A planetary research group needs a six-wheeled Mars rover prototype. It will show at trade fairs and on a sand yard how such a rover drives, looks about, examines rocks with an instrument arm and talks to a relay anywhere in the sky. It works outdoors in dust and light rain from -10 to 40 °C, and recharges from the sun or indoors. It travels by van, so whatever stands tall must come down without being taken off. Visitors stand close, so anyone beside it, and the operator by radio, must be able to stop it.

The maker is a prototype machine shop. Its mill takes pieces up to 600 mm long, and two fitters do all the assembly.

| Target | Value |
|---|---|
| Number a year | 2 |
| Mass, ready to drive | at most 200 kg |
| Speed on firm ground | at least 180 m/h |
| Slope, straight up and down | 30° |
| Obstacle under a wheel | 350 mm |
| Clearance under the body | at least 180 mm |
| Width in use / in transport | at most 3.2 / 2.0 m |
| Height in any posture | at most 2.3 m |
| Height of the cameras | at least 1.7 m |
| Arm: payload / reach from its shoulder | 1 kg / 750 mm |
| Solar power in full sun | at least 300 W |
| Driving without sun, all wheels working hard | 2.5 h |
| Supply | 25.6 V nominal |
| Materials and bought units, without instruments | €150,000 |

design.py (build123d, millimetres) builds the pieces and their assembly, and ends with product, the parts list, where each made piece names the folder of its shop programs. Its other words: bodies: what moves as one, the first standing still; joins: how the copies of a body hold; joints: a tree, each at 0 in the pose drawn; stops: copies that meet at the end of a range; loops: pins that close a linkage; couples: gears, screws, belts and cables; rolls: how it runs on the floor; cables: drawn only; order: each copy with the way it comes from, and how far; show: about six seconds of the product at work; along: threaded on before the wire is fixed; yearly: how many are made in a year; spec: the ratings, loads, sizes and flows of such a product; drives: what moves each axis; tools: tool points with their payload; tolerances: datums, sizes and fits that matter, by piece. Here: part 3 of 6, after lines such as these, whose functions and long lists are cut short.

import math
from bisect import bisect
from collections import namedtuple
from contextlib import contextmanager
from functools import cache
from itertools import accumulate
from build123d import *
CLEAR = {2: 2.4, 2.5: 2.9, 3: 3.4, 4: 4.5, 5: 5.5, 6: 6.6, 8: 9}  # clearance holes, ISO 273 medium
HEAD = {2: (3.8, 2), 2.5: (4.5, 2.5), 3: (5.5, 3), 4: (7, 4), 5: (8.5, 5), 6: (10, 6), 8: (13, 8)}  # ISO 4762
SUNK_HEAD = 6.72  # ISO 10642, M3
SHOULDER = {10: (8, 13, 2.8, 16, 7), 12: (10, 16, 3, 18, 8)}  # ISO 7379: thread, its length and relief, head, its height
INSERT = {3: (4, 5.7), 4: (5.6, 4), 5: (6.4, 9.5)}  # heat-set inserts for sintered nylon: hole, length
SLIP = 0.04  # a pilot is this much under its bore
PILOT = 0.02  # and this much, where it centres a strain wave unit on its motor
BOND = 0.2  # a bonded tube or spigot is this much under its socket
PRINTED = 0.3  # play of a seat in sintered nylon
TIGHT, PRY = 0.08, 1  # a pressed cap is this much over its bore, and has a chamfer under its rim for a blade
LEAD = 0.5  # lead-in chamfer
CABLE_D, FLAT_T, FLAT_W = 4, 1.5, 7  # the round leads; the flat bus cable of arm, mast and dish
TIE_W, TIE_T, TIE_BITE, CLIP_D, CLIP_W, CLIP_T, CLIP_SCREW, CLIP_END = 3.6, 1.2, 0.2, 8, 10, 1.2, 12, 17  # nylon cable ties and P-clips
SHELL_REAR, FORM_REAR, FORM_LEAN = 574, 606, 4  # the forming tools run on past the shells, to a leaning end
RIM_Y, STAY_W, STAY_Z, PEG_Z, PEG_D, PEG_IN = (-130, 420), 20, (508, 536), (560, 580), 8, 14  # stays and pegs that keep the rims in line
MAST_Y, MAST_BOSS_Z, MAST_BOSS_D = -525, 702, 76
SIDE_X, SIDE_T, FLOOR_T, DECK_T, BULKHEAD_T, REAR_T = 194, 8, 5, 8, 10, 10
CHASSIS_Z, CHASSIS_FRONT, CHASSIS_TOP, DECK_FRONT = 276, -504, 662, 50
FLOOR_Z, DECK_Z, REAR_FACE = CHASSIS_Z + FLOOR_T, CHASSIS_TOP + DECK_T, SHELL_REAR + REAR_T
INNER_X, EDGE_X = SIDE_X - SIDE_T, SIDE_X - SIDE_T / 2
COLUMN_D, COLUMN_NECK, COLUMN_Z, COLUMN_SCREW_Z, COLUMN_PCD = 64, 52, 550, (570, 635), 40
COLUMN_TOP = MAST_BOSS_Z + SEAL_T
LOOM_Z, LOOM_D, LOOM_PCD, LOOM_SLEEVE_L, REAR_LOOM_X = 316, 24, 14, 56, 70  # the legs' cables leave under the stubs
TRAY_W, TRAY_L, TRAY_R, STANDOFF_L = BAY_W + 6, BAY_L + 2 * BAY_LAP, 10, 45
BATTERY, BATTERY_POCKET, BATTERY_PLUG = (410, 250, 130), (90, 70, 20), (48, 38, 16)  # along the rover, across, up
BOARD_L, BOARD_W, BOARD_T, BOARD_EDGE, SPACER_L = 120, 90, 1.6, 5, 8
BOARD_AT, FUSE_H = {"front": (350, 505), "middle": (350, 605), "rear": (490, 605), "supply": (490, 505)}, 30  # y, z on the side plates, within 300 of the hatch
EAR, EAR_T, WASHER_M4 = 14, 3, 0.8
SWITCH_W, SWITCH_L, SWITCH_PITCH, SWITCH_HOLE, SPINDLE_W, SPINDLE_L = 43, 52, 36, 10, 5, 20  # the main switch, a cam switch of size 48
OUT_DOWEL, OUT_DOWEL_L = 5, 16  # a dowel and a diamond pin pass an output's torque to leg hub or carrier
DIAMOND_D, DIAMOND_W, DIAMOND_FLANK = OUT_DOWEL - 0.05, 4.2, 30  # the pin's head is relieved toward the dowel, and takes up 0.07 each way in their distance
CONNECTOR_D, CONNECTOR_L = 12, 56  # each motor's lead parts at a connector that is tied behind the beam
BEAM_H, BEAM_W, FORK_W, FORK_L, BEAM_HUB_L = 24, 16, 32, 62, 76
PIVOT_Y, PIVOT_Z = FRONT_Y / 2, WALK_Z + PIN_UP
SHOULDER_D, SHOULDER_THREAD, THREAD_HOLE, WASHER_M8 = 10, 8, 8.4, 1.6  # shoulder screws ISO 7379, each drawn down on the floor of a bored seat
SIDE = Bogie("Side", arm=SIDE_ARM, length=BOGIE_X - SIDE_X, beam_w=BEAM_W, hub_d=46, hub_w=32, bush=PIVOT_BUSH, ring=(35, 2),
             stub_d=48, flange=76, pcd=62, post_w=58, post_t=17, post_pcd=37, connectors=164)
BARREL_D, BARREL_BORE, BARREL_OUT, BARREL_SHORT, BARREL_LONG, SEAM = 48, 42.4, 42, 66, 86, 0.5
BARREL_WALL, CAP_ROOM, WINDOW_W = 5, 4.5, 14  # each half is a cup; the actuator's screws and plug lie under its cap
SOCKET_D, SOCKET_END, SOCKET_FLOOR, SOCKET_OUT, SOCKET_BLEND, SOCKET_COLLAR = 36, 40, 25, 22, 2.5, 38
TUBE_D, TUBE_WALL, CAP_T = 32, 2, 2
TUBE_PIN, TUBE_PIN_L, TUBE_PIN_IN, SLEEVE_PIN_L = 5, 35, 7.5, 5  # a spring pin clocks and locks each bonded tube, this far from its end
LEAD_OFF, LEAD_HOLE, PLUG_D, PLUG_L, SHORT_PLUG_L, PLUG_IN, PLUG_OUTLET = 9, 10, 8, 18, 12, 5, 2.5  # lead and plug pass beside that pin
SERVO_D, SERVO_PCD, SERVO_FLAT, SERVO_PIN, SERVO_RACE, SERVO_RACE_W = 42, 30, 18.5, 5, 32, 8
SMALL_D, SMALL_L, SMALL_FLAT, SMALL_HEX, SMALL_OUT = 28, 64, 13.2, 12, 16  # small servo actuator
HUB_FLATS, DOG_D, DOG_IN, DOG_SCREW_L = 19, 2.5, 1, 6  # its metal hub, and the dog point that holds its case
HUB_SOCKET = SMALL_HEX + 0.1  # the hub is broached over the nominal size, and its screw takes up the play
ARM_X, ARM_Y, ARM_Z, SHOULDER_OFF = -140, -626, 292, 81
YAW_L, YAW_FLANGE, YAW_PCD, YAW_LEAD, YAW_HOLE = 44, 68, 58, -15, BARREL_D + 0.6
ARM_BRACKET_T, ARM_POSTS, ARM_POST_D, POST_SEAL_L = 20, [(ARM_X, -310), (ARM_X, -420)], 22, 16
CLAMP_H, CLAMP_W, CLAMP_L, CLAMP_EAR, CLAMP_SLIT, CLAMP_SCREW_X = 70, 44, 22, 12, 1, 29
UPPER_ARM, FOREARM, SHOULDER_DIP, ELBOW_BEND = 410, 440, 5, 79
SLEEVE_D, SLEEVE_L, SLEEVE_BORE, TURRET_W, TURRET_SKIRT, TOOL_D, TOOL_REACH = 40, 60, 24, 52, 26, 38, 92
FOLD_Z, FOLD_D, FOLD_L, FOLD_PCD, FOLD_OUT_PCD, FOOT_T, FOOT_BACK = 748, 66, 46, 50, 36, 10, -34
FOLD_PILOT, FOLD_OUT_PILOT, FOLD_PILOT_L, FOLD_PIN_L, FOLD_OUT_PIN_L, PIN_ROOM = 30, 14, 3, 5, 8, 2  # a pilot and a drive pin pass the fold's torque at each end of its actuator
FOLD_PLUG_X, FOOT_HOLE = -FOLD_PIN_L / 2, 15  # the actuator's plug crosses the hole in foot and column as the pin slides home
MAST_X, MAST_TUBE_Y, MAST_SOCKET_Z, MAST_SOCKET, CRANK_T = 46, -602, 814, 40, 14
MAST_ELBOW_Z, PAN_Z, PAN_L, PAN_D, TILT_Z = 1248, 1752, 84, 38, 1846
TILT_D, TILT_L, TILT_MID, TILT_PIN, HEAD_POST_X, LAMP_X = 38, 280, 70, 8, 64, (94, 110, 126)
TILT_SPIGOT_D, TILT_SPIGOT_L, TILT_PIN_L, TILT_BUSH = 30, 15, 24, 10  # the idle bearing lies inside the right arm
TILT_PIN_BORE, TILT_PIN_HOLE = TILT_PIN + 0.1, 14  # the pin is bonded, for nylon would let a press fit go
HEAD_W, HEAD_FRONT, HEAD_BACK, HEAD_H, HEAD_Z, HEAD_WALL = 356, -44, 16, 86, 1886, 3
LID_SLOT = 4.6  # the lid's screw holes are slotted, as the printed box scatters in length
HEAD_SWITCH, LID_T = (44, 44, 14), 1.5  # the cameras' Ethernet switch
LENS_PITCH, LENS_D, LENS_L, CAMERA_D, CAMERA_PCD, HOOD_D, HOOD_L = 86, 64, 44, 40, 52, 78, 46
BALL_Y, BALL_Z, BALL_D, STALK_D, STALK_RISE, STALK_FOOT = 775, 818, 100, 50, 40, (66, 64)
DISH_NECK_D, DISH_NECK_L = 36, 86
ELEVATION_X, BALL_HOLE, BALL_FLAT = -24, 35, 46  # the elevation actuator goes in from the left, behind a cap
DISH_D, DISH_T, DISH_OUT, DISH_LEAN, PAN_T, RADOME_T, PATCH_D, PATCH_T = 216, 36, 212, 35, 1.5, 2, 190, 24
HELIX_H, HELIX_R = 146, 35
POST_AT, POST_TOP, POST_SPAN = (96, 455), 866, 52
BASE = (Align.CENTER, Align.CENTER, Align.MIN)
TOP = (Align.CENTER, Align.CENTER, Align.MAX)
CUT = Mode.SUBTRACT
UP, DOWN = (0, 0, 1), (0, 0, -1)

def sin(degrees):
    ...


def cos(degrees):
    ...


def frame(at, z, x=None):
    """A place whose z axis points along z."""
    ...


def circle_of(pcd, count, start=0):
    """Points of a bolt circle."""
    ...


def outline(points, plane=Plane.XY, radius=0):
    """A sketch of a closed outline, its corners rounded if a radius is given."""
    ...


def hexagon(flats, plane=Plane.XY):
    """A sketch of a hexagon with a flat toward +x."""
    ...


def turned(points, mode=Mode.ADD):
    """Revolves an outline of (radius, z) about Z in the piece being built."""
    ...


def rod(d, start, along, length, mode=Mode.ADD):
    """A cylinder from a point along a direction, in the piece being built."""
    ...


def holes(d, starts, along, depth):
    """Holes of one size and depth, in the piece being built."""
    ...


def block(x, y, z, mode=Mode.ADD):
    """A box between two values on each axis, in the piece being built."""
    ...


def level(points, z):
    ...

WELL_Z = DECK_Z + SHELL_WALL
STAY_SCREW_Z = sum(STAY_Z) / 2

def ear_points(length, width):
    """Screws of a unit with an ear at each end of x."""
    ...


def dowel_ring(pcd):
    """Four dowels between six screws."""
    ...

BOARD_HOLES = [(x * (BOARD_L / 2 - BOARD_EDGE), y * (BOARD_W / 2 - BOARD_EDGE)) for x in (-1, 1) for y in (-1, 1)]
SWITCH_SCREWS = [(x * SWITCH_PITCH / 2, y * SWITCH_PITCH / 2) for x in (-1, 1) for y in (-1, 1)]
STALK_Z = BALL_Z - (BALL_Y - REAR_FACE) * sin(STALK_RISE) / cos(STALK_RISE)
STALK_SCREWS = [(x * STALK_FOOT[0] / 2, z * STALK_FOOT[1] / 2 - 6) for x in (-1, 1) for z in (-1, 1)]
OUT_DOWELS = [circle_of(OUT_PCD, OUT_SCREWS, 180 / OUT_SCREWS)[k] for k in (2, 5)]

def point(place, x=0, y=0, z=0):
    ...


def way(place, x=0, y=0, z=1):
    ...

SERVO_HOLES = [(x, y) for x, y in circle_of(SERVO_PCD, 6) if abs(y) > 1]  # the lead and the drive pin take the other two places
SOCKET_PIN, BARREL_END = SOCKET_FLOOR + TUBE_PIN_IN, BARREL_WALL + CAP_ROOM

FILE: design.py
@cache
def make_barrel_cap():
    """A lid whose thin spigot is pressed into the barrel."""
    r, spigot = BARREL_D / 2, (BARREL_BORE + TIGHT) / 2
    with BuildPart() as cap:
        turned([(0, 0), (spigot - 2, 0), (spigot - 2, -3.5), (spigot - LEAD, -3.5), (spigot, LEAD - 3.5), (spigot, 0), (r - PRY, 0), (r, PRY), (r, CAP_T - LEAD), (r - LEAD, CAP_T), (0, CAP_T)])
    return cap.part


def servo_face(z):
    """Tapped holes, drive pin and bus socket on an actuator's end, in the piece being built."""
    s = math.copysign(1, z)
    holes(4, level(SERVO_HOLES, z), (0, 0, -s), 7)
    rod(SERVO_PIN - PILOT, (-SERVO_PCD / 2, 0, z), (0, 0, s), BARREL_WALL)
    rod(PLUG_D, (0, 0, z), (0, 0, -s), PLUG_IN, CUT)


@cache
def make_servo_case(barrel):
    """The lead lies along its flat."""
    tail = BARREL_END - barrel
    with BuildPart() as case:
        rod(SERVO_D - SLIP, (0, 0, tail), UP, -SEAM - tail)
        block((SERVO_FLAT, SERVO_D), (-SERVO_D, SERVO_D), (tail, -SEAM - SERVO_RACE_W), CUT)
        chamfer(case.edges().group_by(Axis.Z)[0], 1)
        rod(SERVO_RACE + 0.06, (0, 0, -SEAM), DOWN, SERVO_RACE_W, CUT)
        servo_face(tail)
    return case.part


@cache
def make_servo_shaft():
    """The output can, with the inner ring of the actuator's bearing."""
    r, race, end = (SERVO_D - SLIP) / 2, 0.1 - SEAM - SERVO_RACE_W, BARREL_OUT - BARREL_END
    with BuildPart() as can:
        turned([(0, race), (SERVO_RACE / 2, race), (SERVO_RACE / 2, 0), (r, 0), (r, end - 2), (r - 2, end), (0, end)])
        servo_face(end)
    return can.part


@cache
def make_tube(between):
    """The tube between two barrels whose axes lie that far apart and cross."""
    r, length = TUBE_D / 2, between - 2 * SOCKET_FLOOR
    with BuildPart() as tube:
        Cylinder(r, length, rotation=(0, 0, 45), align=BASE)
        Cylinder(r - TUBE_WALL, length, rotation=(0, 0, 45), align=BASE, mode=CUT)
        rod(TUBE_PIN, (0, -r, TUBE_PIN_IN), (0, 1, 0), TUBE_D, CUT)
        rod(TUBE_PIN, (-r, 0, length - TUBE_PIN_IN), (1, 0, 0), TUBE_D, CUT)
    return tube.part


MAST_TUBE_FOOT = MAST_SOCKET_Z - 30
SMALL_TAIL = -SEAM - SMALL_L
PAN_TUBE_END = SMALL_TAIL - 4


def make_shoulder_tube():
    return make_tube(SHOULDER_OFF)


def make_upper_arm_tube():
    return make_tube(UPPER_ARM)


def make_forearm_tube():
    return make_tube(FOREARM)


def make_lower_mast_tube():
    return make_tube(MAST_ELBOW_Z - MAST_TUBE_FOOT + SOCKET_FLOOR)


def make_upper_mast_tube():
    return make_tube(PAN_Z + PAN_TUBE_END - MAST_ELBOW_Z + SOCKET_FLOOR)


# ======================================================================== small actuators; z = 0 is the face of the hub that they turn
SMALL_CLAMP, HUB_CLAMP = -20, SMALL_OUT / 2  # where along the axis screws hold the case and the hub
SEAT_INSERT = 13.5  # the radius at which a seat's insert begins
PLUG_OUT, PLUG_SEAT, GROOVE_R = SHORT_PLUG_L - PLUG_IN, PLUG_D + PRINTED, SMALL_D / 2 + FLAT_T + 0.8  # a plug that is bonded in nylon mates as the actuator slides home


@cache
def make_small_case():
    with BuildPart() as case:
        turned([(0, SMALL_TAIL), (SMALL_D / 2 - 1, SMALL_TAIL), (SMALL_D / 2, 1 + SMALL_TAIL), (SMALL_D / 2, -SEAM), (7.03, -SEAM), (7.03, -14), (0, -14)])
        block((SMALL_FLAT, SMALL_D), (-SMALL_D, SMALL_D), (SMALL_TAIL, 0), CUT)
        rod(DOG_D + 0.1, (SMALL_FLAT, 0, SMALL_CLAMP), (-1, 0, 0), DOG_IN, CUT)
        rod(PLUG_D, (0, 0, SMALL_TAIL), UP, PLUG_IN, CUT)
    return case.part


@cache
def make_small_shaft():
    with BuildPart() as shaft:
        rod(14, (0, 0, -13.9), UP, 13.9)
        extrude(hexagon(SMALL_HEX - SLIP), amount=SMALL_OUT)
        chamfer(shaft.edges().group_by(Axis.Z)[-1], LEAD)
        rod(4, (SMALL_HEX / 2, 0, HUB_CLAMP), (-1, 0, 0), 7, CUT)
        rod(PLUG_D, (0, 0, SMALL_OUT), DOWN, PLUG_IN, CUT)
    return shaft.part


@cache
def make_small_hub():
    """Bonded in a nylon piece; a screw through its +y side draws it on to the shaft's flat."""
    with BuildPart() as hub:
        with BuildSketch():
            RegularPolygon(HUB_FLATS / 2, 6, major_radius=False)
            RegularPolygon(HUB_SOCKET / 2, 6, major_radius=False, mode=CUT)
        extrude(amount=SMALL_OUT)
        rod(CLEAR[4], (0, 0, HUB_CLAMP), (0, 1, 0), HUB_FLATS, CUT)
    return hub.part


def turned_seat(r):
    """The bore and set screw for a small actuator, in the sleeve being built."""
    rod(SMALL_D + 0.1, (0, 0, 0), DOWN, -SMALL_TAIL, CUT)
    rod(4, (r + 1, 0, SMALL_CLAMP), (-1, 0, 0), r, CUT)


def printed_seat(place, r):
    """The same in nylon, where the bore has a flat that takes the case's torque, and a pocket for the plug."""
    with BuildSketch(Plane(place)) as bore:
        Circle((SMALL_D + PRINTED) / 2)
        with Locations((SMALL_FLAT + PRINTED / 2, 0)):
            Rectangle(SMALL_D, SMALL_D, align=(Align.MIN, Align.CENTER), mode=CUT)
    extrude(bore.sketch, amount=-SMALL_TAIL, dir=way(place, 0, 0, -1), mode=CUT)
    rod(PLUG_SEAT, point(place, z=SMALL_TAIL), way(place, 0, 0, -1), PLUG_OUT, CUT)
    rod(INSERT[4][0], point(place, r + 1, 0, SMALL_CLAMP), way(place, -1, 0, 0), r, CUT)


def hub_pocket(place, r):
    """The pockets for a small hub and the plug behind it, and a hole that takes its screw's head, in the piece being built."""
    extrude(hexagon(HUB_FLATS + PRINTED, Plane(place)), amount=SMALL_OUT, dir=way(place), mode=CUT)
    rod(PLUG_SEAT, point(place, z=SMALL_OUT), way(place), PLUG_OUT, CUT)
    rod(HEAD[4][0] + 0.6, point(place, 0, 0, HUB_CLAMP), way(place, 1, 0, 0), r + SMALL_OUT, CUT)


def channel(d, corners, radius):
    """A cable's way through a nylon piece, in the piece being built."""
    with BuildLine(mode=Mode.PRIVATE) as line:
        FilletPolyline(*corners, radius=radius)
    mouth = Plane(corners[0], z_dir=Vector(corners[1]) - Vector(corners[0])) * Face(Wire.make_circle(d / 2))
    sweep(mouth, line.wire(), mode=CUT)


# ======================================================================== arm
ARM_BRACKET_TOP = ARM_Z - SOCKET_OUT - YAW_L


@cache
def make_arm_bracket():
    with BuildPart() as bracket:
        with BuildSketch():
            SlotCenterPoint((ARM_X, (ARM_Y + ARM_POSTS[0][1]) / 2), (ARM_X, ARM_Y), YAW_FLANGE + 6)
            with Locations((ARM_X, ARM_Y)):
                Circle(YAW_HOLE / 2, mode=CUT)
        extrude(amount=-ARM_BRACKET_T, dir=UP)
        holes(CLEAR[8], level(ARM_POSTS, 0), DOWN, ARM_BRACKET_T)
        holes(14, level(ARM_POSTS, -ARM_BRACKET_T), UP, HEAD[8][1])
        holes(4, [(ARM_X + x, ARM_Y + y, 0) for x, y in circle_of(YAW_PCD, 4, 45)], DOWN, ARM_BRACKET_T)
    return bracket.part


@cache
def make_arm_post():
    length = CHASSIS_Z - ARM_BRACKET_TOP
    with BuildPart() as post:
        Cylinder(ARM_POST_D / 2, length, align=BASE)
        rod(8, (0, 0, 0), UP, 19, CUT)
        rod(8, (0, 0, length), DOWN, 19, CUT)
    return post.part


CLAMP_SCREWS = [(CLAMP_SCREW_X, z) for z in (-CLAMP_L / 4, CLAMP_L / 4)]

@cache
def make_shoulder_clamp():
    """One of two like halves that grip the shoulder's two sockets; z runs along them, and the ear at -x is tapped."""
    half = [(CLAMP_H / 2, CLAMP_SLIT / 2), (CLAMP_H / 2, CLAMP_EAR), (CLAMP_W / 2, CLAMP_EAR), (CLAMP_W / 2, CLAMP_W / 2)]
    with BuildPart() as clamp:
        with BuildSketch():
            add(outline(half + [(-x, y) for x, y in half[::-1]], radius=3.2))
            Circle(SOCKET_D / 2, mode=CUT)
        extrude(amount=CLAMP_L / 2, both=True)
        for side, d in ((1, CLEAR[4]), (-1, 4)):
            holes(d, [(side * x, 0, z) for x, z in CLAMP_SCREWS], (0, 1, 0), CLAMP_EAR)
    return clamp.part


SLEEVE_PIN = SOCKET_PIN - SOCKET_END - SLEEVE_L


@cache
def make_turret_sleeve():
    r, end = SLEEVE_D / 2, -SLEEVE_L - SOCKET_END + SOCKET_FLOOR
    with BuildPart() as sleeve:
        turned([(SLEEVE_BORE / 2, end), (TUBE_D / 2 - LEAD, end), (TUBE_D / 2, end + LEAD), (TUBE_D / 2, -SLEEVE_L), (r, -SLEEVE_L), (r, -2 * SEAM), (r - SEAM, -SEAM), (SLEEVE_BORE / 2, -SEAM)])
        turned_seat(r)
        rod(TUBE_PIN, (0, -r, SLEEVE_PIN), (0, 1, 0), SLEEVE_D, CUT)
    return sleeve.part


TOOL_WAYS = [(0, 1, 0), (0, -1, 0), (-1, 0, 0)]
TOOL_WAY_D, TOOL_WAY_Z = FLAT_W + 2, SMALL_OUT + 2  # each channel takes a flat cable, and lies open to the hub's pocket to let the wired plug in


def tool_way(along):
    """The channel from the turret's plug round its hub to a tool."""
    return [tuple(Vector(along) * r + Vector(0, 0, z)) for r, z in ((PLUG_D / 2 - 1.5, TOOL_WAY_Z), (15, TOOL_WAY_Z), (34, 2))]


@cache
def make_turret():
    """A cube that turns round the end of its sleeve."""
    with BuildPart() as turret:
        Box(TURRET_W, TURRET_W, 2 * TURRET_SKIRT)
        fillet(turret.edges(), 3)
        for along in TOOL_WAYS:
            rod(TOOL_D, (0, 0, 0), along, TOOL_REACH)
        rod(SLEEVE_D + 2 * SEAM, (0, 0, 0), DOWN, TURRET_SKIRT, CUT)
        hub_pocket(Location(), TURRET_W / 2)
        for along in TOOL_WAYS:
            rod(TOOL_D - 7.6, tuple(Vector(along) * 30), along, TOOL_REACH, CUT)
            channel(TOOL_WAY_D, tool_way(along), 6)
    return turret.part


@cache
def make_tool_head():
    with BuildPart() as tool:
        turned([(0, -50), (TOOL_D / 2 - 4, -50), (TOOL_D / 2 - 4, 0), (TOOL_D / 2 + 4, 0), (TOOL_D / 2 + 4, 10), (TOOL_D / 2 + 2, 12), (10, 12), (9, 9), (0, 9)])
    return tool.part


# ======================================================================== mast
FOLD_UP = FOLD_Z - COLUMN_TOP
FOLD_FACE = FOOT_BACK + FOOT_T
CRANK_FACE = FOLD_FACE + FOLD_L


@cache
def make_mast_foot():
    """z = 0 lies on the column."""
    with BuildPart() as foot:
        with BuildSketch():
            Circle(FOLD_D / 2)
            with Locations((FOOT_BACK, 0)):
                Rectangle(-FOOT_BACK, FOLD_D, align=(Align.MIN, Align.CENTER))
        extrude(amount=FOOT_T)
        with BuildSketch(Plane.YZ.offset(FOOT_BACK)):
            with Locations((0, FOLD_UP)):
                Circle(FOLD_D / 2)
                Rectangle(FOLD_D, FOLD_UP, align=(Align.CENTER, Align.MAX))
        extrude(amount=FOOT_T)
        holes(CLEAR[5], level(circle_of(COLUMN_PCD, 4, 45), 0), UP, FOOT_T)
        holes(9.5, level(circle_of(COLUMN_PCD, 4, 45), FOOT_T), DOWN, 5)
        rod(FOOT_HOLE, (0, 0, 0), UP, FOOT_T, CUT)
        rod(FOLD_PILOT, (FOLD_FACE, 0, FOLD_UP), (-1, 0, 0), FOLD_PILOT_L + LEAD, CUT)
        rod(SERVO_PIN, (FOLD_FACE, 0, FOLD_UP + FOLD_PCD / 2), (-1, 0, 0), FOLD_PIN_L + PIN_ROOM, CUT)
        holes(CLEAR[4], [(FOOT_BACK, y, FOLD_UP + z) for y, z in circle_of(FOLD_PCD, 4, 45)], (1, 0, 0), FOOT_T)
    return foot.part


@cache
def make_fold_case():
    r, pilot = FOLD_D / 2, (FOLD_PILOT - SLIP) / 2
    pin = make_dowel(SERVO_PIN - PILOT, 2 * FOLD_PIN_L)
    with BuildPart() as case:
        turned([(0, -FOLD_PILOT_L), (pilot - LEAD, -FOLD_PILOT_L), (pilot, LEAD - FOLD_PILOT_L), (pilot, 0), (r, 0), (r, FOLD_L - 4), (r - 2, FOLD_L - 2),
                (25.03, FOLD_L - 2), (25.03, FOLD_L - 14), (0, FOLD_L - 14)])
        add(Pos(0, FOLD_PCD / 2, -FOLD_PIN_L) * pin)
        holes(4, level(circle_of(FOLD_PCD, 4, 45), 0), UP, 11)
        rod(PLUG_D, (0, -r, FOLD_PLUG_X - FOLD_FACE), (0, 1, 0), PLUG_IN, CUT)  # its socket, over the hole in the foot
    return case.part


@cache
def make_fold_output():
    pilot, end = (FOLD_OUT_PILOT - SLIP) / 2, FOLD_L + FOLD_PILOT_L
    pin = make_dowel(SERVO_PIN - PILOT, 2 * FOLD_OUT_PIN_L)
    with BuildPart() as output:
        turned([(0, FOLD_L - 13.9), (25, FOLD_L - 13.9), (25, FOLD_L), (pilot, FOLD_L), (pilot, end), (0, end)])
        add(Pos(0, FOLD_OUT_PCD / 2, FOLD_L - FOLD_OUT_PIN_L) * pin)
        holes(4, level(circle_of(FOLD_OUT_PCD, 4, 45), FOLD_L), DOWN, 11)
        rod(PLUG_D, (0, 0, end), DOWN, PLUG_IN, CUT)
    return output.part


CRANK_TIP = (MAST_TUBE_Y - MAST_Y, MAST_SOCKET_Z - FOLD_Z)
CRANK_PIN = (CRANK_TIP[0], MAST_TUBE_FOOT + TUBE_PIN_IN - FOLD_Z)


@cache
def make_mast_crank():
    """z = 0 lies on the actuator's output; x points to the rover's rear, y up."""
    (x, top), half, middle = CRANK_TIP, MAST_SOCKET / 2, MAST_X - CRANK_FACE
    with BuildPart() as crank:
        with BuildSketch() as web:
            Circle(28)
            Polygon((0, 0), (20, 19), (x + half + 14, top), (x - half, top), (x - half, top - MAST_SOCKET), (x + half, top - MAST_SOCKET), (-22, -16), align=None)
        extrude(offset(offset(web.sketch, 6, mode=Mode.PRIVATE), -6, mode=Mode.PRIVATE), amount=CRANK_T, dir=UP)
        block((x - half, x + half), (top - MAST_SOCKET, top), (0, middle + half))
        rod(TUBE_D + BOND, (x, top, middle), (0, -1, 0), MAST_SOCKET_Z - MAST_TUBE_FOOT, CUT)
        rod(LEAD_HOLE, (x + LEAD_OFF, top, middle), (0, -1, 0), MAST_SOCKET, CUT)
        rod(TUBE_PIN, (*CRANK_PIN, 0), UP, middle + half, CUT)
        rod(FOLD_OUT_PILOT, (0, 0, 0), UP, CRANK_T, CUT)
        rod(SERVO_PIN, (0, FOLD_OUT_PCD / 2, 0), UP, FOLD_OUT_PIN_L + PIN_ROOM, CUT)
        holes(CLEAR[4], level(circle_of(FOLD_OUT_PCD, 4, 45), 0), UP, CRANK_T)
    return crank.part


@cache
def make_pan_sleeve():
    r, socket = PAN_D / 2, (TUBE_D + BOND) / 2
    with BuildPart() as sleeve:
        turned([(socket + LEAD, -PAN_L), (r, -PAN_L), (r, -2 * SEAM), (r - SEAM, -SEAM), (SLEEVE_BORE / 2, -SEAM), (SLEEVE_BORE / 2, PAN_TUBE_END), (socket, PAN_TUBE_END), (socket, LEAD - PAN_L)])
        turned_seat(r)
        rod(TUBE_PIN, (0, -r, PAN_TUBE_END - TUBE_PIN_IN), (0, 1, 0), PAN_D, CUT)
    return sleeve.part


TILT_UP = TILT_Z - PAN_Z
TILT_FRAME = frame((TILT_MID / 2 + SEAM, 0, TILT_UP), (1, 0, 0), (0, 1, 0))  # in the neck
NECK_WAY = [(0, 2, SMALL_OUT + 5), (0, 14, SMALL_OUT + 5), (0, 25, 42), (0, 25, 58), (0, 0, TILT_UP - 10)]  # the bus cable's channel
IDLE_X = TILT_MID / 2 + TILT_SPIGOT_L


@cache
def make_neck():
    """z = 0 lies on the pan actuator; a crank carries the tilt actuator's barrel."""
    with BuildPart() as neck:
        rod(PAN_D, (0, 0, 0), UP, 34)
        crank = [(-4, 16), (14, 4), (38, 38), (38, 62), (12, TILT_UP), (-12, TILT_UP), (-12, TILT_UP - 20), (12, 54), (12, 46)]
        extrude(outline(crank, Plane.YZ, 3), amount=13, both=True)
        rod(TILT_D, (-TILT_MID / 2, 0, TILT_UP), (1, 0, 0), TILT_MID)
        rod(TILT_SPIGOT_D, (-IDLE_X, 0, TILT_UP), (1, 0, 0), TILT_SPIGOT_L)
        channel(PLUG_D + 1, NECK_WAY, 8)
        hub_pocket(Rot(0, 0, -90), PAN_D / 2)
        block((-0.25 - FLAT_W / 2, 0.25 + FLAT_W / 2), (0, (HUB_FLATS + PRINTED) / 2), (SMALL_OUT, NECK_WAY[0][2]), CUT)  # the channel lies open to the hub's pocket
        printed_seat(TILT_FRAME, TILT_D / 2)
        block((ARM_START + SMALL_TAIL - PLUG_OUTLET - 1, 0), (-0.25 - FLAT_W / 2, 0.25 + FLAT_W / 2), (TILT_UP - GROOVE_R, TILT_UP), CUT)  # the lead's groove
        rod(TILT_BUSH + BOND, (-IDLE_X, 0, TILT_UP), (1, 0, 0), TILT_PIN_L / 2, CUT)
    return neck.part


HEAD_UP = HEAD_Z - TILT_Z
ARM_START = TILT_MID / 2 + SEAM
POST_SCREW, POST_LEAD = HEAD_POST_X + 8, HEAD_POST_X - 6


@cache
def make_tilt_arm(side):
    """x runs along the tilt axis from the neck's middle, z up to the head."""
    with BuildPart() as arm:
        rod(TILT_D, (side * ARM_START, 0, 0), (side, 0, 0), TILT_L / 2 - ARM_START)
        chamfer(arm.edges().filter_by(GeomType.CIRCLE).sort_by(Axis.X)[-1 if side > 0 else 0], 2)
        block((side * (HEAD_POST_X - 15), side * (HEAD_POST_X + 15)), (-11, 11), (0, HEAD_UP))
        if side > 0:
            hub_pocket(frame((ARM_START, 0, 0), (1, 0, 0), (0, 1, 0)), TILT_D / 2)
        else:
            rod(TILT_SPIGOT_D + 2 * SEAM, (-ARM_START, 0, 0), (-1, 0, 0), TILT_SPIGOT_L, CUT)
            rod(TILT_PIN_BORE, (-IDLE_X - SEAM, 0, 0), (-1, 0, 0), TILT_PIN_HOLE, CUT)
        rod(11, (side * POST_LEAD, 0, HEAD_UP), DOWN, HEAD_UP - (2 if side > 0 else 6), CUT)
        rod(CLEAR[5], (side * POST_SCREW, 0, -TILT_D / 2), UP, HEAD_UP + TILT_D, CUT)
        rod(9.5, (side * POST_SCREW, 0, -TILT_D / 2), UP, TILT_D / 2 + HEAD_UP - 30, CUT)
        rod(6.5, (side * POST_LEAD, -7, 8), (side, 0, 0), TILT_L / 2 - POST_LEAD, CUT)  # the lamps' wires
        holes(9.2, [(side * x, -TILT_D / 2, 0) for x in LAMP_X], (0, 1, 0), 11)
        holes(6.5, [(side * x, -7, -2) for x in LAMP_X], UP, 10)
    return arm.part


def make_left_tilt_arm():
    return make_tilt_arm(1)


def make_right_tilt_arm():
    return make_tilt_arm(-1)


LENS_X = [(k - 1.5) * LENS_PITCH for k in range(4)]
LID_SCREWS = [(x * (HEAD_W / 2 - 6), HEAD_H / 2 + z * (HEAD_H / 2 - 6)) for x in (-1, 1) for z in (-1, 1)]


@cache
def make_head_box():
    """z = 0 is its underside; it is open toward the rear."""
    front, back = HEAD_FRONT, HEAD_BACK
    with BuildPart() as box:
        with BuildSketch(Plane.XZ.offset(-back)):
            RectangleRounded(HEAD_W, HEAD_H, 4, align=(Align.CENTER, Align.MIN))
        extrude(amount=back - front)
        block((HEAD_WALL - HEAD_W / 2, HEAD_W / 2 - HEAD_WALL), (front + HEAD_WALL, back), (HEAD_WALL, HEAD_H - HEAD_WALL), CUT)
        for x, z in LID_SCREWS:
            rod(10, (x, back, z), (0, -1, 0), 16)
        for side in (-1, 1):
            rod(13, (side * POST_SCREW, 0, 0), UP, 13)
        holes(INSERT[3][0], [(x, back, z) for x, z in LID_SCREWS], (0, -1, 0), 9)
        holes(INSERT[5][0], [(side * POST_SCREW, 0, 0) for side in (-1, 1)], UP, 13)
        holes(11, [(side * POST_LEAD, 0, 0) for side in (-1, 1)], UP, HEAD_WALL)
        holes(CAMERA_D + 0.6, [(x, front, HEAD_H / 2) for x in LENS_X], (0, 1, 0), HEAD_WALL)
        holes(CLEAR[3], [(x + side * CAMERA_PCD / 2, front, HEAD_H / 2) for x in LENS_X for side in (-1, 1)], (0, 1, 0), HEAD_WALL)
    return box.part


@cache
def make_head_lid():
    with BuildPart() as lid:
        with BuildSketch():
            RectangleRounded(HEAD_W, HEAD_H, 4, align=(Align.CENTER, Align.MIN))
            with Locations(*LID_SCREWS):
                SlotOverall(LID_SLOT, CLEAR[3], mode=CUT)
            with Locations(*[(x, HEAD_H / 2) for x, _ in ear_points(*HEAD_SWITCH[:2])]):
                Circle(CLEAR[4] / 2, mode=CUT)
        extrude(amount=LID_T)
    return lid.part


@cache
def make_camera():
    """z = 0 lies on the head's front; the lens barrel stands outside."""
    r = LENS_D / 2
    with BuildPart() as camera:
        turned([(0, -28), (CAMERA_D / 2, -28), (CAMERA_D / 2, 0), (r, 0), (r, 14), (r - 1, 14), (r - 1, 17), (r, 17), (r, LENS_L), (r - 5, LENS_L), (r - 5, LENS_L - 4), (0, LENS_L - 4)])
        holes(3, [(side * CAMERA_PCD / 2, 0, 0) for side in (-1, 1)], UP, 8)
    return camera.part


@cache
def make_camera_glass():
    with BuildPart() as glass:
        with BuildSketch(Plane.XZ):
            with BuildLine():
                Polyline((0, LENS_L + 4), (0, LENS_L - 4), (LENS_D / 2 - 5, LENS_L - 4), (LENS_D / 2 - 5, LENS_L - 1))
                TangentArc((0, LENS_L + 4), (LENS_D / 2 - 5, LENS_L - 1), tangent=(1, 0))
            make_face()
        revolve(axis=Axis.Z)
    return glass.part


@cache
def make_lens_hood():
    """z = 0 lies on the lens barrel's front."""
    socket, r = (LENS_D + BOND) / 2, HOOD_D / 2
    with BuildPart() as hood:
        turned([(socket, -8), (socket + 2, -8), (socket + 2, 0), (r, HOOD_L - 16), (r, HOOD_L - 8), (r - 2, HOOD_L - 8), (r - 2, HOOD_L - 16), (socket - 2, 3), (socket - 2, 0), (socket, 0)])
    return hood.part


# ======================================================================== dish
STALK_WAY = (0, -cos(STALK_RISE), -sin(STALK_RISE))
NECK_SLOT = DISH_NECK_D + 2 * SEAM
ELEVATION_FRAME = frame((ELEVATION_X, 0, 0), (-1, 0, 0), (0, 1, 0))  # from the ball's centre; the hub is fixed in the ball, and the case turns with the neck
BALL_WAY = [tuple(Vector(STALK_WAY) * r + Vector(x, 0, 0)) for x, r in ((-42, 2), (-42, 15), (-24, 32), (-6, 60))]  # the bus cable's channel
STALK_FLANGE = 8


@cache
def make_dish_stalk():
    """The origin is the ball's centre; the flange lies on the rear plate."""
    face, drop = REAR_FACE - BALL_Y, STALK_Z - BALL_Z
    with BuildPart() as stalk:
        Sphere(BALL_D / 2, rotation=(0, 90, 0))
        rod(STALK_D, (0, 0, 0), STALK_WAY, 300)
        rod(STALK_D, (BALL_FLAT, 0, 0), (1, 0, 0), BALL_D, CUT)
        block((-50, 50), (face - 100, face), (-300, 0), CUT)
        with BuildSketch(Plane.XZ.offset(-face)):
            with Locations((0, drop - 3)):
                RectangleRounded(STALK_FOOT[0] + 18, STALK_FOOT[1] + 26, 8)
        extrude(amount=-STALK_FLANGE)
        block((-NECK_SLOT / 2, NECK_SLOT / 2), (-DISH_NECK_D / 2 - 2, BALL_D), (-BALL_D, BALL_D), CUT)  # the neck swings from upright over the rear to hanging
        rod(BALL_HOLE, (0, 0, 0), (1, 0, 0), BALL_FLAT, CUT)
        rod(SMALL_D + 2, (0, 0, 0), (-1, 0, 0), -ELEVATION_X, CUT)
        hub_pocket(ELEVATION_FRAME, BALL_D / 2)
        rod(STALK_D - 14, tuple(Vector(STALK_WAY) * 48), STALK_WAY, 260, CUT)
        channel(PLUG_D - 0.5, BALL_WAY, 8)
        holes(CLEAR[5], [(x, face, drop + z) for x, z in STALK_SCREWS], (0, 1, 0), STALK_FLANGE)
    return stalk.part


@cache
def make_dish_neck():
    """The origin is the ball's centre, z runs toward the dish."""
    with BuildPart() as neck:
        rod(DISH_NECK_D + 2, (-DISH_NECK_D / 2, 0, 0), (1, 0, 0), DISH_NECK_D)
        rod(DISH_NECK_D - 0.4, (0, 0, 0), UP, DISH_NECK_L - SEAM)
        printed_seat(ELEVATION_FRAME, DISH_NECK_D / 2 + 1)
        printed_seat(Pos(0, 0, DISH_NECK_L) * Rot(0, 0, 90), DISH_NECK_D / 2)
        for x, top in (((-PLUG_SEAT, DISH_NECK_D), GROOVE_R), ((0, SMALL_D / 2 - 1), DISH_NECK_L)):  # the lead's groove
            block(x, (-0.25 - FLAT_W / 2, 0.25 + FLAT_W / 2), (0, top), CUT)
    return neck.part


SADDLE_L = DISH_OUT - DISH_NECK_L


@cache
def make_dish_saddle():
    with BuildPart() as saddle:
        rod(DISH_T - 4, (0, 0, 0), UP, SADDLE_L - DISH_D / 2 + 8)
        rod(DISH_D + BOND, (0, -DISH_T, SADDLE_L), (0, 1, 0), 2 * DISH_T, CUT)
        hub_pocket(Rot(0, 0, 90), DISH_T / 2 - 2)
    return saddle.part


@cache
def make_dish_pan():
    """z = 0 is its back."""
    r, depth = DISH_D / 2, DISH_T - RADOME_T
    with BuildPart() as pan:
        with BuildSketch(Plane.XZ):
            with BuildLine():
                FilletPolyline((0, 0), (r, 0), (r, depth), radius=3 + PAN_T)
                FilletPolyline((0, PAN_T), (r - PAN_T, PAN_T), (r - PAN_T, depth), radius=3)
                Line((0, 0), (0, PAN_T))
                Line((r, depth), (r - PAN_T, depth))
            make_face()
        revolve(axis=Axis.Z)
        rod(LEAD_HOLE, (0, -r - 1, DISH_T / 2), (0, 1, 0), 5, CUT)
    return pan.part


@cache
def make_disc(d, thickness):
    with BuildPart() as disc:
        Cylinder(d / 2, thickness, align=BASE)
    return disc.part


def make_radome():
    return make_disc(DISH_D, RADOME_T)


# ======================================================================== bought parts
@cache
def make_helix_aerial():
    with BuildPart() as aerial:
        turned([(0, -14), (6, -14), (6, 0), (29, 0), (29, 6), (27, 8), (10, 10), (10, HELIX_H - 8), (13, HELIX_H - 8), (13, HELIX_H), (0, HELIX_H)])
        steps = [k / 8 for k in range(9)]
        with BuildLine(mode=Mode.PRIVATE) as turn:
            Spline(*[(r * cos(180 * t), r * sin(180 * t), 4 + (HELIX_H - 8) * t) for t in steps for r in [20 - 12 * t + (HELIX_R - 14) * sin(180 * t) ** 0.7]])
        wire = sweep(Plane(turn.line @ 0, z_dir=turn.line % 0) * Face(Wire.make_circle(1.6)), turn.wire(), mode=Mode.PRIVATE)
        with PolarLocations(0, 4):
            add(wire)
        with PolarLocations(23, 4, 45):
            Cylinder(3, 11.5, align=BASE)  # the screws of its foot
    return aerial.part


@cache
def make_post_aerial():
    top = POST_TOP - WELL_Z
    with BuildPart() as aerial:
        turned([(0, 0), (31, 0), (31, 4), (12, 4), (12, top - 50), (20, top - 50), (20, top - 1), (19, top), (0, top)])
        holes(CLEAR[4], [(0, side * POST_SPAN / 2, 0) for side in (-1, 1)], UP, 4)
    return aerial.part


@cache
def make_sun_sensor():
    with BuildPart() as sensor:
        Box(50, 54, 36, align=BASE)
        fillet(sensor.edges().filter_by(Axis.Z), 3)
        rod(12, (0, 0, 0), DOWN, 14)
        rod(16, (0, 0, 36), DOWN, 1, CUT)
    return sensor.part


@cache
def make_unit(length, width, height):
    """A cased unit with an ear at each end."""
    with BuildPart() as unit:
        Box(length, width, height, align=BASE)
        fillet(unit.edges().filter_by(Axis.Z), 3)
        Box(length + 2 * EAR, width - 8, EAR_T, align=BASE)
        holes(CLEAR[4], level(ear_points(length, width), 0), UP, EAR_T)
    return unit.part


@cache
def make_battery():
    """Its plug lies in a pocket at the +x end."""
    (length, _, height), (deep, wide, high) = BATTERY, BATTERY_POCKET
    with BuildPart() as pack:
        add(make_unit(*BATTERY))
        block((length / 2 - deep, length / 2), (-wide / 2, wide / 2), (height - high, height), CUT)
    return pack.part


BATTERY_OUTLET = (BATTERY[0] / 2 - BATTERY_POCKET[0] + BATTERY_PLUG[0], BATTERY[2] - BATTERY_POCKET[2] + BATTERY_PLUG[2] / 2)  # x, z of the plug's back


@cache
def make_battery_plug():
    with BuildPart() as plug:
        with Locations((BATTERY_OUTLET[0], 0, BATTERY_OUTLET[1])):
            Box(*BATTERY_PLUG, align=(Align.MAX, Align.CENTER, Align.CENTER))
        fillet(plug.edges().filter_by(Axis.X), 2)
    return plug.part


@cache
def make_fuse_block():
    with BuildPart() as unit:
        add(make_board())
        Box(BOARD_L - 24, BOARD_W - 10, BOARD_T + FUSE_H, align=BASE)
    return unit.part


@cache
def make_plug(d, length):
    """z = 0 is its nose."""
    with BuildPart() as plug:
        turned([(0, 0), (d / 2 - LEAD, 0), (d / 2, LEAD), (d / 2, 0.8 * length), (d / 2 - 1, length), (0, length)])
    return plug.part


@cache
def make_lead_connector():
    """Plug and socket, mated."""
    r, middle = CONNECTOR_D / 2, CONNECTOR_L / 2
    half = [(0, 0), (3, 0), (r - 1, 10), (r, 10), (r, middle - 0.5), (r - 0.5, middle - 0.5)]
    with BuildPart() as pair:
        turned(half + [(x, CONNECTOR_L - z) for x, z in half[::-1]])
    return pair.part


@cache
def make_ball_cap():
    """z = 0 lies on the ball's flat."""
    r, rim, top = round(BALL_HOLE * 1.02 / 2, 1), BALL_HOLE / 2 + 2, BALL_D / 2 - BALL_FLAT
    with BuildPart() as cap:
        with BuildSketch(Plane.XZ):
            with BuildLine():
                Polyline((0, top), (0, 2), (PLUG_D, 2), (r - 1.3, -1), (r - 1.3, -3), (r, -3), (r, 0), (rim, 0))
                TangentArc((0, top), (rim, 0), tangent=(1, 0))
            make_face()
        revolve(axis=Axis.Z)
    return cap.part


@cache
def make_mushroom_button():
    with BuildPart() as button:
        turned([(0, -48), (11, -48), (11, 0), (15, 0), (15, 10), (9, 10), (9, 18), (20, 18), (20, 26), (12, 32), (0, 33)])
    return button.part


@cache
def make_main_switch():
    """z = 0 lies on the hatch's inner face; its terminals are on the back."""
    with BuildPart() as switch:
        Box(SWITCH_W, SWITCH_W, SWITCH_L, align=TOP)
        fillet(switch.edges().filter_by(Axis.Z), 2)
        Box(SPINDLE_W, SPINDLE_W, SPINDLE_L, align=BASE)
        holes(4, level(SWITCH_SCREWS, 0), DOWN, 9)
    return switch.part


@cache
def make_switch_knob():
    """z = 0 lies on the hatch."""
    with BuildPart() as knob:
        turned([(0, 0), (16, 0), (16, 7.5), (14.5, 9), (0, 9)])
        block((-5, 5), (-13, 13), (9, 25))
        Box(SPINDLE_W - TIGHT, SPINDLE_W - TIGHT, SPINDLE_L, align=BASE, mode=CUT)
    return knob.part


@cache
def make_charge_socket():
    with BuildPart() as socket:
        turned([(0, -26), (10, -26), (10, 0), (14, 0), (14, 3), (11, 3), (11, 12), (8, 12), (8, 2), (0, 2)])
    return socket.part


@cache
def make_board():
    with BuildPart() as board:
        Box(BOARD_L, BOARD_W, BOARD_T, align=BASE)
        holes(3.2, level(BOARD_HOLES, 0), UP, BOARD_T)
    return board.part


def make_drive_board():
    return make_board()


def make_power_board():
    return make_board()


@cache
def make_screw(d, length):
    head, height = HEAD[d]
    with BuildPart() as screw:
        turned([(0, -length), (0.38 * d, -length), (d / 2, 0.12 * d - length), (d / 2, 0), (head / 2, 0), (head / 2, 0.9 * height), (0.45 * head, height), (0, height)])
        with BuildSketch(Plane.XY.offset(height)):
            RegularPolygon(0.4 * d, 6, major_radius=False)
        extrude(amount=-0.55 * height, mode=CUT)
    return screw.part


@cache
def make_countersunk_screw(d, length):
    with BuildPart() as screw:
        turned([(0, -length), (0.4 * d, -length), (d / 2, 0.1 * d - length), (d / 2, (d - SUNK_HEAD) / 2), (SUNK_HEAD / 2, 0), (0, 0)])
        extrude(hexagon(2), amount=-1.3, mode=CUT)
    return screw.part


@cache
def make_set_screw(d, length):
    with BuildPart() as screw:
        turned([(0, -length), (0.39 * d, -length), (d / 2, 0.12 * d - length), (d / 2, 0), (0, 0)])
        extrude(hexagon(d / 2), amount=-0.39 * length, mode=CUT)
    return screw.part


@cache
def make_dog_screw():
    """M4; z = 0 is its tip."""
    with BuildPart() as screw:
        turned([(0, 0), (DOG_D / 2, 0), (DOG_D / 2, DOG_IN + 0.2), (2, DOG_IN + 0.7), (2, DOG_SCREW_L), (0, DOG_SCREW_L)])
        extrude(hexagon(2, Plane.XY.offset(DOG_SCREW_L)), amount=-2, mode=CUT)
    return screw.part


@cache
def make_shoulder_screw(length, d=SHOULDER_D):
    """z = 0 is the shoulder's seat."""
    thread, end, relief, head, height = SHOULDER[d]
    r, m, top = d / 2 - 0.01, thread / 2, length + height
    with BuildPart() as screw:
        turned([(0, -end), (m - 0.7, -end), (m, 0.7 - end), (m, -relief), (m - 1, -relief), (m - 1, 0), (r, 0), (r, length), (head / 2, length), (head / 2, top - 0.7), (head / 2 - 0.7, top), (0, top)])
        extrude(hexagon(d / 2, Plane.XY.offset(top)), amount=-0.6 * height, mode=CUT)
    return screw.part


@cache
def make_rim_eye():
    """z = 0 is its collar's seat."""
    with BuildPart() as eye:
        turned([(0, -6), (1.5, -6), (1.5, 0), (3.5, 0), (3.5, 2), (0, 2)])
        with Locations((0, 0, 6)):
            Torus(4, 1.2, rotation=(90, 0, 0))
    return eye.part


@cache
def make_standoff():
    """z = 0 is its seat; the stud points to -z."""
    with BuildPart() as standoff:
        extrude(hexagon(8), amount=STANDOFF_L)
        rod(5, (0, 0, 0), DOWN, 2 * FLOOR_T)
        rod(5, (0, 0, STANDOFF_L), DOWN, 13, CUT)
    return standoff.part


def tie(bundle, head):
    """A cable tie drawn tight round a sketch, with its head at y = `head`."""
    with BuildPart() as strap:
        extrude(offset(bundle, TIE_T, mode=Mode.PRIVATE), amount=TIE_W / 2, both=True)
        block((-3.2, 3.2), (head, head + 4.6), (-3.1, 3.1))
        extrude(bundle, amount=TIE_W, both=True, mode=CUT)
    return strap.part


@cache
def make_cable_tie(d):
    """Round a strut or motor and a lead on its -x side."""
    reach = d / 2 + CABLE_D + 0.3
    with BuildSketch() as bundle:
        Circle(d / 2)
        half = [(-(d / 2 - 0.1) * cos(40), (d / 2 - 0.1) * sin(40)), (-reach, CABLE_D / 2)]
        Polygon(*half, *((x, -y) for x, y in half[::-1]), align=None)
    return tie(bundle.sketch, d / 2)


CONNECTOR_STACK = [(CONNECTOR_D / 2, side * CONNECTOR_D / 2) for side in (1, -1)] + [(CONNECTOR_D / 2 + CONNECTOR_D * cos(30), 0)]  # from the beam's face, and up


@cache
def make_beam_tie(width):
    """Round a beam and three connectors on its -x side, which it squeezes."""
    r, middles = CONNECTOR_D / 2 - TIE_BITE, [(-width / 2 - out, up) for out, up in CONNECTOR_STACK]
    half = [(width / 2, BEAM_H / 2), (-width / 2, BEAM_H / 2), (middles[0][0], middles[0][1] + r)]
    with BuildSketch() as bundle:
        add(offset(outline(middles[::-1]), r, mode=Mode.PRIVATE))
        add(outline([*half, *((x, -y) for x, y in half[::-1])]))
    return tie(bundle.sketch, BEAM_H / 2)


CLIP_AXIS, CLIP_GRIP = CLIP_D / 2 + CLIP_T, 2 * CLIP_T


@cache
def make_lead_clip(d=CLIP_D):
    """A P-clip, drawn shut; z is its screw's axis, and the leads run along y on the -x side."""
    axis = d / 2 + CLIP_T
    with BuildPart() as clip:
        block((-CLIP_SCREW, CLIP_END - CLIP_SCREW), (-CLIP_W / 2, CLIP_W / 2), (0, CLIP_GRIP))
        fillet(clip.edges().filter_by(Axis.Z).group_by(Axis.X)[-1], 4)
        rod(2 * axis, (-CLIP_SCREW, -CLIP_W / 2, axis), (0, 1, 0), CLIP_W)
        rod(d, (-CLIP_SCREW, -CLIP_W / 2, axis), (0, 1, 0), CLIP_W, CUT)
        rod(CLEAR[4], (0, 0, 0), UP, CLIP_GRIP, CUT)
    return clip.part


@cache
def make_nut(d, flats, height):
    with BuildPart() as nut:
        with BuildSketch():
            RegularPolygon(flats / 2, 6, major_radius=False)
            Circle(d / 2, mode=CUT)
        extrude(amount=height)
    return nut.part


@cache
def make_dowel(d, length, bore=0, depth=0):
    with BuildPart() as pin:
        Cylinder(d / 2, length, align=BASE)
        chamfer(pin.edges().filter_by(GeomType.CIRCLE), d / 10)
        if bore:
            rod(bore, (0, 0, length), DOWN, depth, CUT)
    return pin.part


@cache
def make_diamond_pin():
    """The upper half is its head, which bears on two lands that face along x."""
    tip = DIAMOND_W / 2 * cos(DIAMOND_FLANK) / sin(DIAMOND_FLANK)
    diamond = outline([(tip, 0), (0, DIAMOND_W / 2), (-tip, 0), (0, -DIAMOND_W / 2)])
    blank = make_dowel(OUT_DOWEL, OUT_DOWEL_L)
    with BuildPart() as pin:
        Cylinder(OUT_DOWEL / 2, OUT_DOWEL_L / 2, align=BASE)
        with BuildSketch(Plane.XY.offset(OUT_DOWEL_L / 2)):
            Circle(DIAMOND_D / 2)
            add(diamond, mode=Mode.INTERSECT)
        extrude(amount=OUT_DOWEL_L / 2)
        add(blank, mode=Mode.INTERSECT)
    return pin.part


@cache
def make_bush(bore, d, length, flange):
    """z = 0 is the flange's inner face; the sleeve points to -z."""
    wall = (d - bore) / 2
    with BuildPart() as bush:
        turned([(bore / 2 + 0.02, wall - length), (d / 2, wall - length), (d / 2, 0), (flange / 2, 0), (flange / 2, wall), (bore / 2 + 0.02, wall)])
        fillet(bush.edges().filter_by(GeomType.CIRCLE).group_by(Axis.Z)[1].sort_by(SortBy.RADIUS)[0], wall)
    return bush.part


# ======================================================================== where each copy goes, on which link, and in which order
PLACES, BODIES, JOINS, JOINTS, LOOPS, COUPLES, STOPS, DRIVES, CABLES = {}, {"frame": []}, [], [], [], [], [], [], []
STEPS = [[]]
SIDES = {"left": 1, "right": -1}


def tidy(vector):
    return [round(v, 4) + 0.0 for v in vector]


def copy_of(piece, place, body):
    PLACES.setdefault(piece, []).append(place)
    BODIES.setdefault(body, []).append(name := f"{piece}-{len(PLACES[piece])}")
    return name


def step(names, direction, travel, first=None):
    """With `first`, the copies leave their place by that move before they go along `direction`."""
    moves = {"path": [tidy(first), tidy(Vector(direction) * travel)]} if first else {"from": tidy(direction), "travel": travel}
    STEPS[-1].append({"put": list(names), **moves})
    return names


def put(piece, place, body, travel=60, come=UP, **joined):
    """One copy, brought in from `come` (in its own axes); joined: press=..., glue=... name what it is joined to."""
    name, = step([copy_of(piece, place, body)], way(place, *come), travel)
    for how, others in joined.items():
        JOINS.extend([name, other, how] for other in ([others] if isinstance(others, str) else others))
    return name

def put_unit(place, parts, travel=60, come=UP):
    """The parts of one bought unit, as (piece, body) or (piece, body, own place), in one step."""
    return step([copy_of(part[0], part[2] if len(part) > 2 else place, part[1]) for part in parts], way(place, *come), travel)


def put_each(piece, place, points, body, travel=30):
    """Like copies at points of one face."""
    return step([copy_of(piece, place * Pos(*at), body) for at in points], way(place), travel)


def screws(d, length, place, points, body):
    """Cap screws whose heads bear on the plane z = 0 of `place`."""
    return put_each(f"Screw M{d}x{length}", place, points, body, length + 2)


def screws_on_plastic(length, place, points):
    """M5 screws of the frame, with washers on the plane z = 0 of `place`."""
    put_each("Washer M5", place, points, "frame")
    screws(5, length, place * Pos(0, 0, 1), points, "frame")


def inserts(d, place, points, body, host):
    """Heat-set inserts whose inner ends lie on the plane z = 0 of `place`."""
    JOINS.extend([insert, host, "press"] for insert in put_each(f"Insert M{d}", place, points, body, 20))


def dowels(piece, place, points, body, host):
    """Dowels that are pressed in until their ends lie on the plane z = 0 of `place`."""
    JOINS.extend([dowel, host, "press"] for dowel in put_each(piece, place, points, body, 16))


def output_pins(face, body, host):
    """The dowel and the diamond pin that stand out of a face which is screwed to a reducer's output."""
    for piece, at in zip(("Output dowel", "Diamond pin"), OUT_DOWELS):
        dowels(piece, face * Pos(0, 0, OUT_DOWEL_L / 2) * FLIP, [at], body, host)


def put_tie(piece, place, body, *bundle):
    STEPS[-1].append({"put": [strap := copy_of(piece, place, body)], "in_place": "tied"})
    JOINS.extend([strap, other, "tie"] for other in bundle)


def put_clip(place, body, length=8, piece="Lead clip"):
    put(piece, place, body, 12)
    put("Washer M4", place * Pos(0, 0, CLIP_GRIP), body, 12)
    screws(4, length, place * Pos(0, 0, CLIP_GRIP + WASHER_M4), [(0, 0)], body)


def dog_screw(place, body, nylon=None):
    """Along x of `place`, into a small actuator's case; in a nylon piece it runs in an insert."""
    if nylon:
        inserts(4, frame(point(place, SEAT_INSERT, 0, SMALL_CLAMP), way(place, 1, 0, 0)), [(0, 0)], body, nylon)
    put("Dog screw", frame(point(place, SMALL_FLAT - DOG_IN, 0, SMALL_CLAMP), way(place, 1, 0, 0)), body, 20)


def shoulder_nut(place, body):
    """Washer and nut on a shoulder screw's thread, from the plane z = 0 of `place`."""
    put("Washer M8", place, body, 14)
    put("Nut M8", place * Pos(0, 0, WASHER_M8), body, 14)


@contextmanager
def aside(name, direction, travel, first=None):
    """What is put inside this block is built on the bench and then brought in as one."""
    STEPS.append([])
    yield
    group = {"group": name, "steps": STEPS.pop()}
    STEPS[-1].append(group)
    step([f"@{name}"], direction, travel, first)


def hinge(name, on, moves, place, span=None, **more):
    JOINTS.append({"name": name, "type": "hinge", "on": on, "moves": moves, "at": tidy(point(place)), "axis": tidy(way(place)), **({"range": list(span)} if span else {}), **more})


def drive(joint, by, rated, peak, speed, brake=True):
    DRIVES.append({"joint": joint, "by": list(by), "rated": rated, "peak": peak, "speed": speed, "brake": brake})


FLIP = Rot(180, 0, 0)
ACROSS = frame((0, 0, 0), (1, 0, 0), (0, 1, 0))  # x along the rover, y up
FACING = frame((0, 0, 0), (0, -1, 0), (1, 0, 0))  # x across the rover, y up, z toward the nose
BOARDS, STAYS = {}, []
SIDE_LOOMS = {s: frame((s * INNER_X, PIVOT_Y, LOOM_Z), (s, 0, 0), (0, s, 0)) for s in SIDES.values()}
REAR_LOOMS = {s: frame((s * REAR_LOOM_X, SHELL_REAR, LOOM_Z), (0, 1, 0), (-1, 0, 0)) for s in SIDES.values()}


def build_board(piece, place):
    put_each("Board spacer", place, BOARD_HOLES, "frame")
    put(piece, place * Pos(0, 0, SPACER_L), "frame", 30)
    screws(3, 14, place * Pos(0, 0, SPACER_L + BOARD_T), BOARD_HOLES, "frame")
    return place * Pos(0, 0, SPACER_L + BOARD_T)


def rim_places(s):
    return [(end, Pos(0, y, 0) * Rot(0, 0, 90 - 90 * s)) for end, y in zip(("Front", "Rear"), RIM_Y)]


def build_wall(side, s):
    """A side plate with its legs' boards; the left one carries the power board too, the right one the fuse block."""
    plate = put("Side plate", Pos(s * EDGE_X, 0, 0) * ACROSS, "frame")
    dowels("Stub dowel", SIDE_LOOMS[s] * Pos(0, PIVOT_Z - LOOM_Z), dowel_ring(SIDE.pcd), "frame", plate)
    for name, (y, z) in BOARD_AT.items():
        place = frame((s * INNER_X, y, z), (-s, 0, 0), (0, -s, 0))
        if name != "supply":
            BOARDS[f"{side} {name}"] = build_board("Drive board", place)
        elif s > 0:
            BOARDS["power"] = build_board("Power board", place)
        else:
            BOARDS["fuses"] = build_board("Fuse block", place) * Pos(0, 0, FUSE_H)
    for end, place in rim_places(s):
        inward = place * frame((SIDE_X, 0, STAY_SCREW_Z), (-1, 0, 0))
        with aside(f"{side} {end.lower()} stay", (s, 0, 0), 20):
            STAYS.append(put(f"{end} stay", place, "frame"))
            inserts(5, inward * Pos(0, 0, -INSERT[5][1]), [(0, 0)], "frame", STAYS[-1])
        screws(5, 16, inward * Pos(0, 0, SIDE_T), [(0, 0)], "frame")
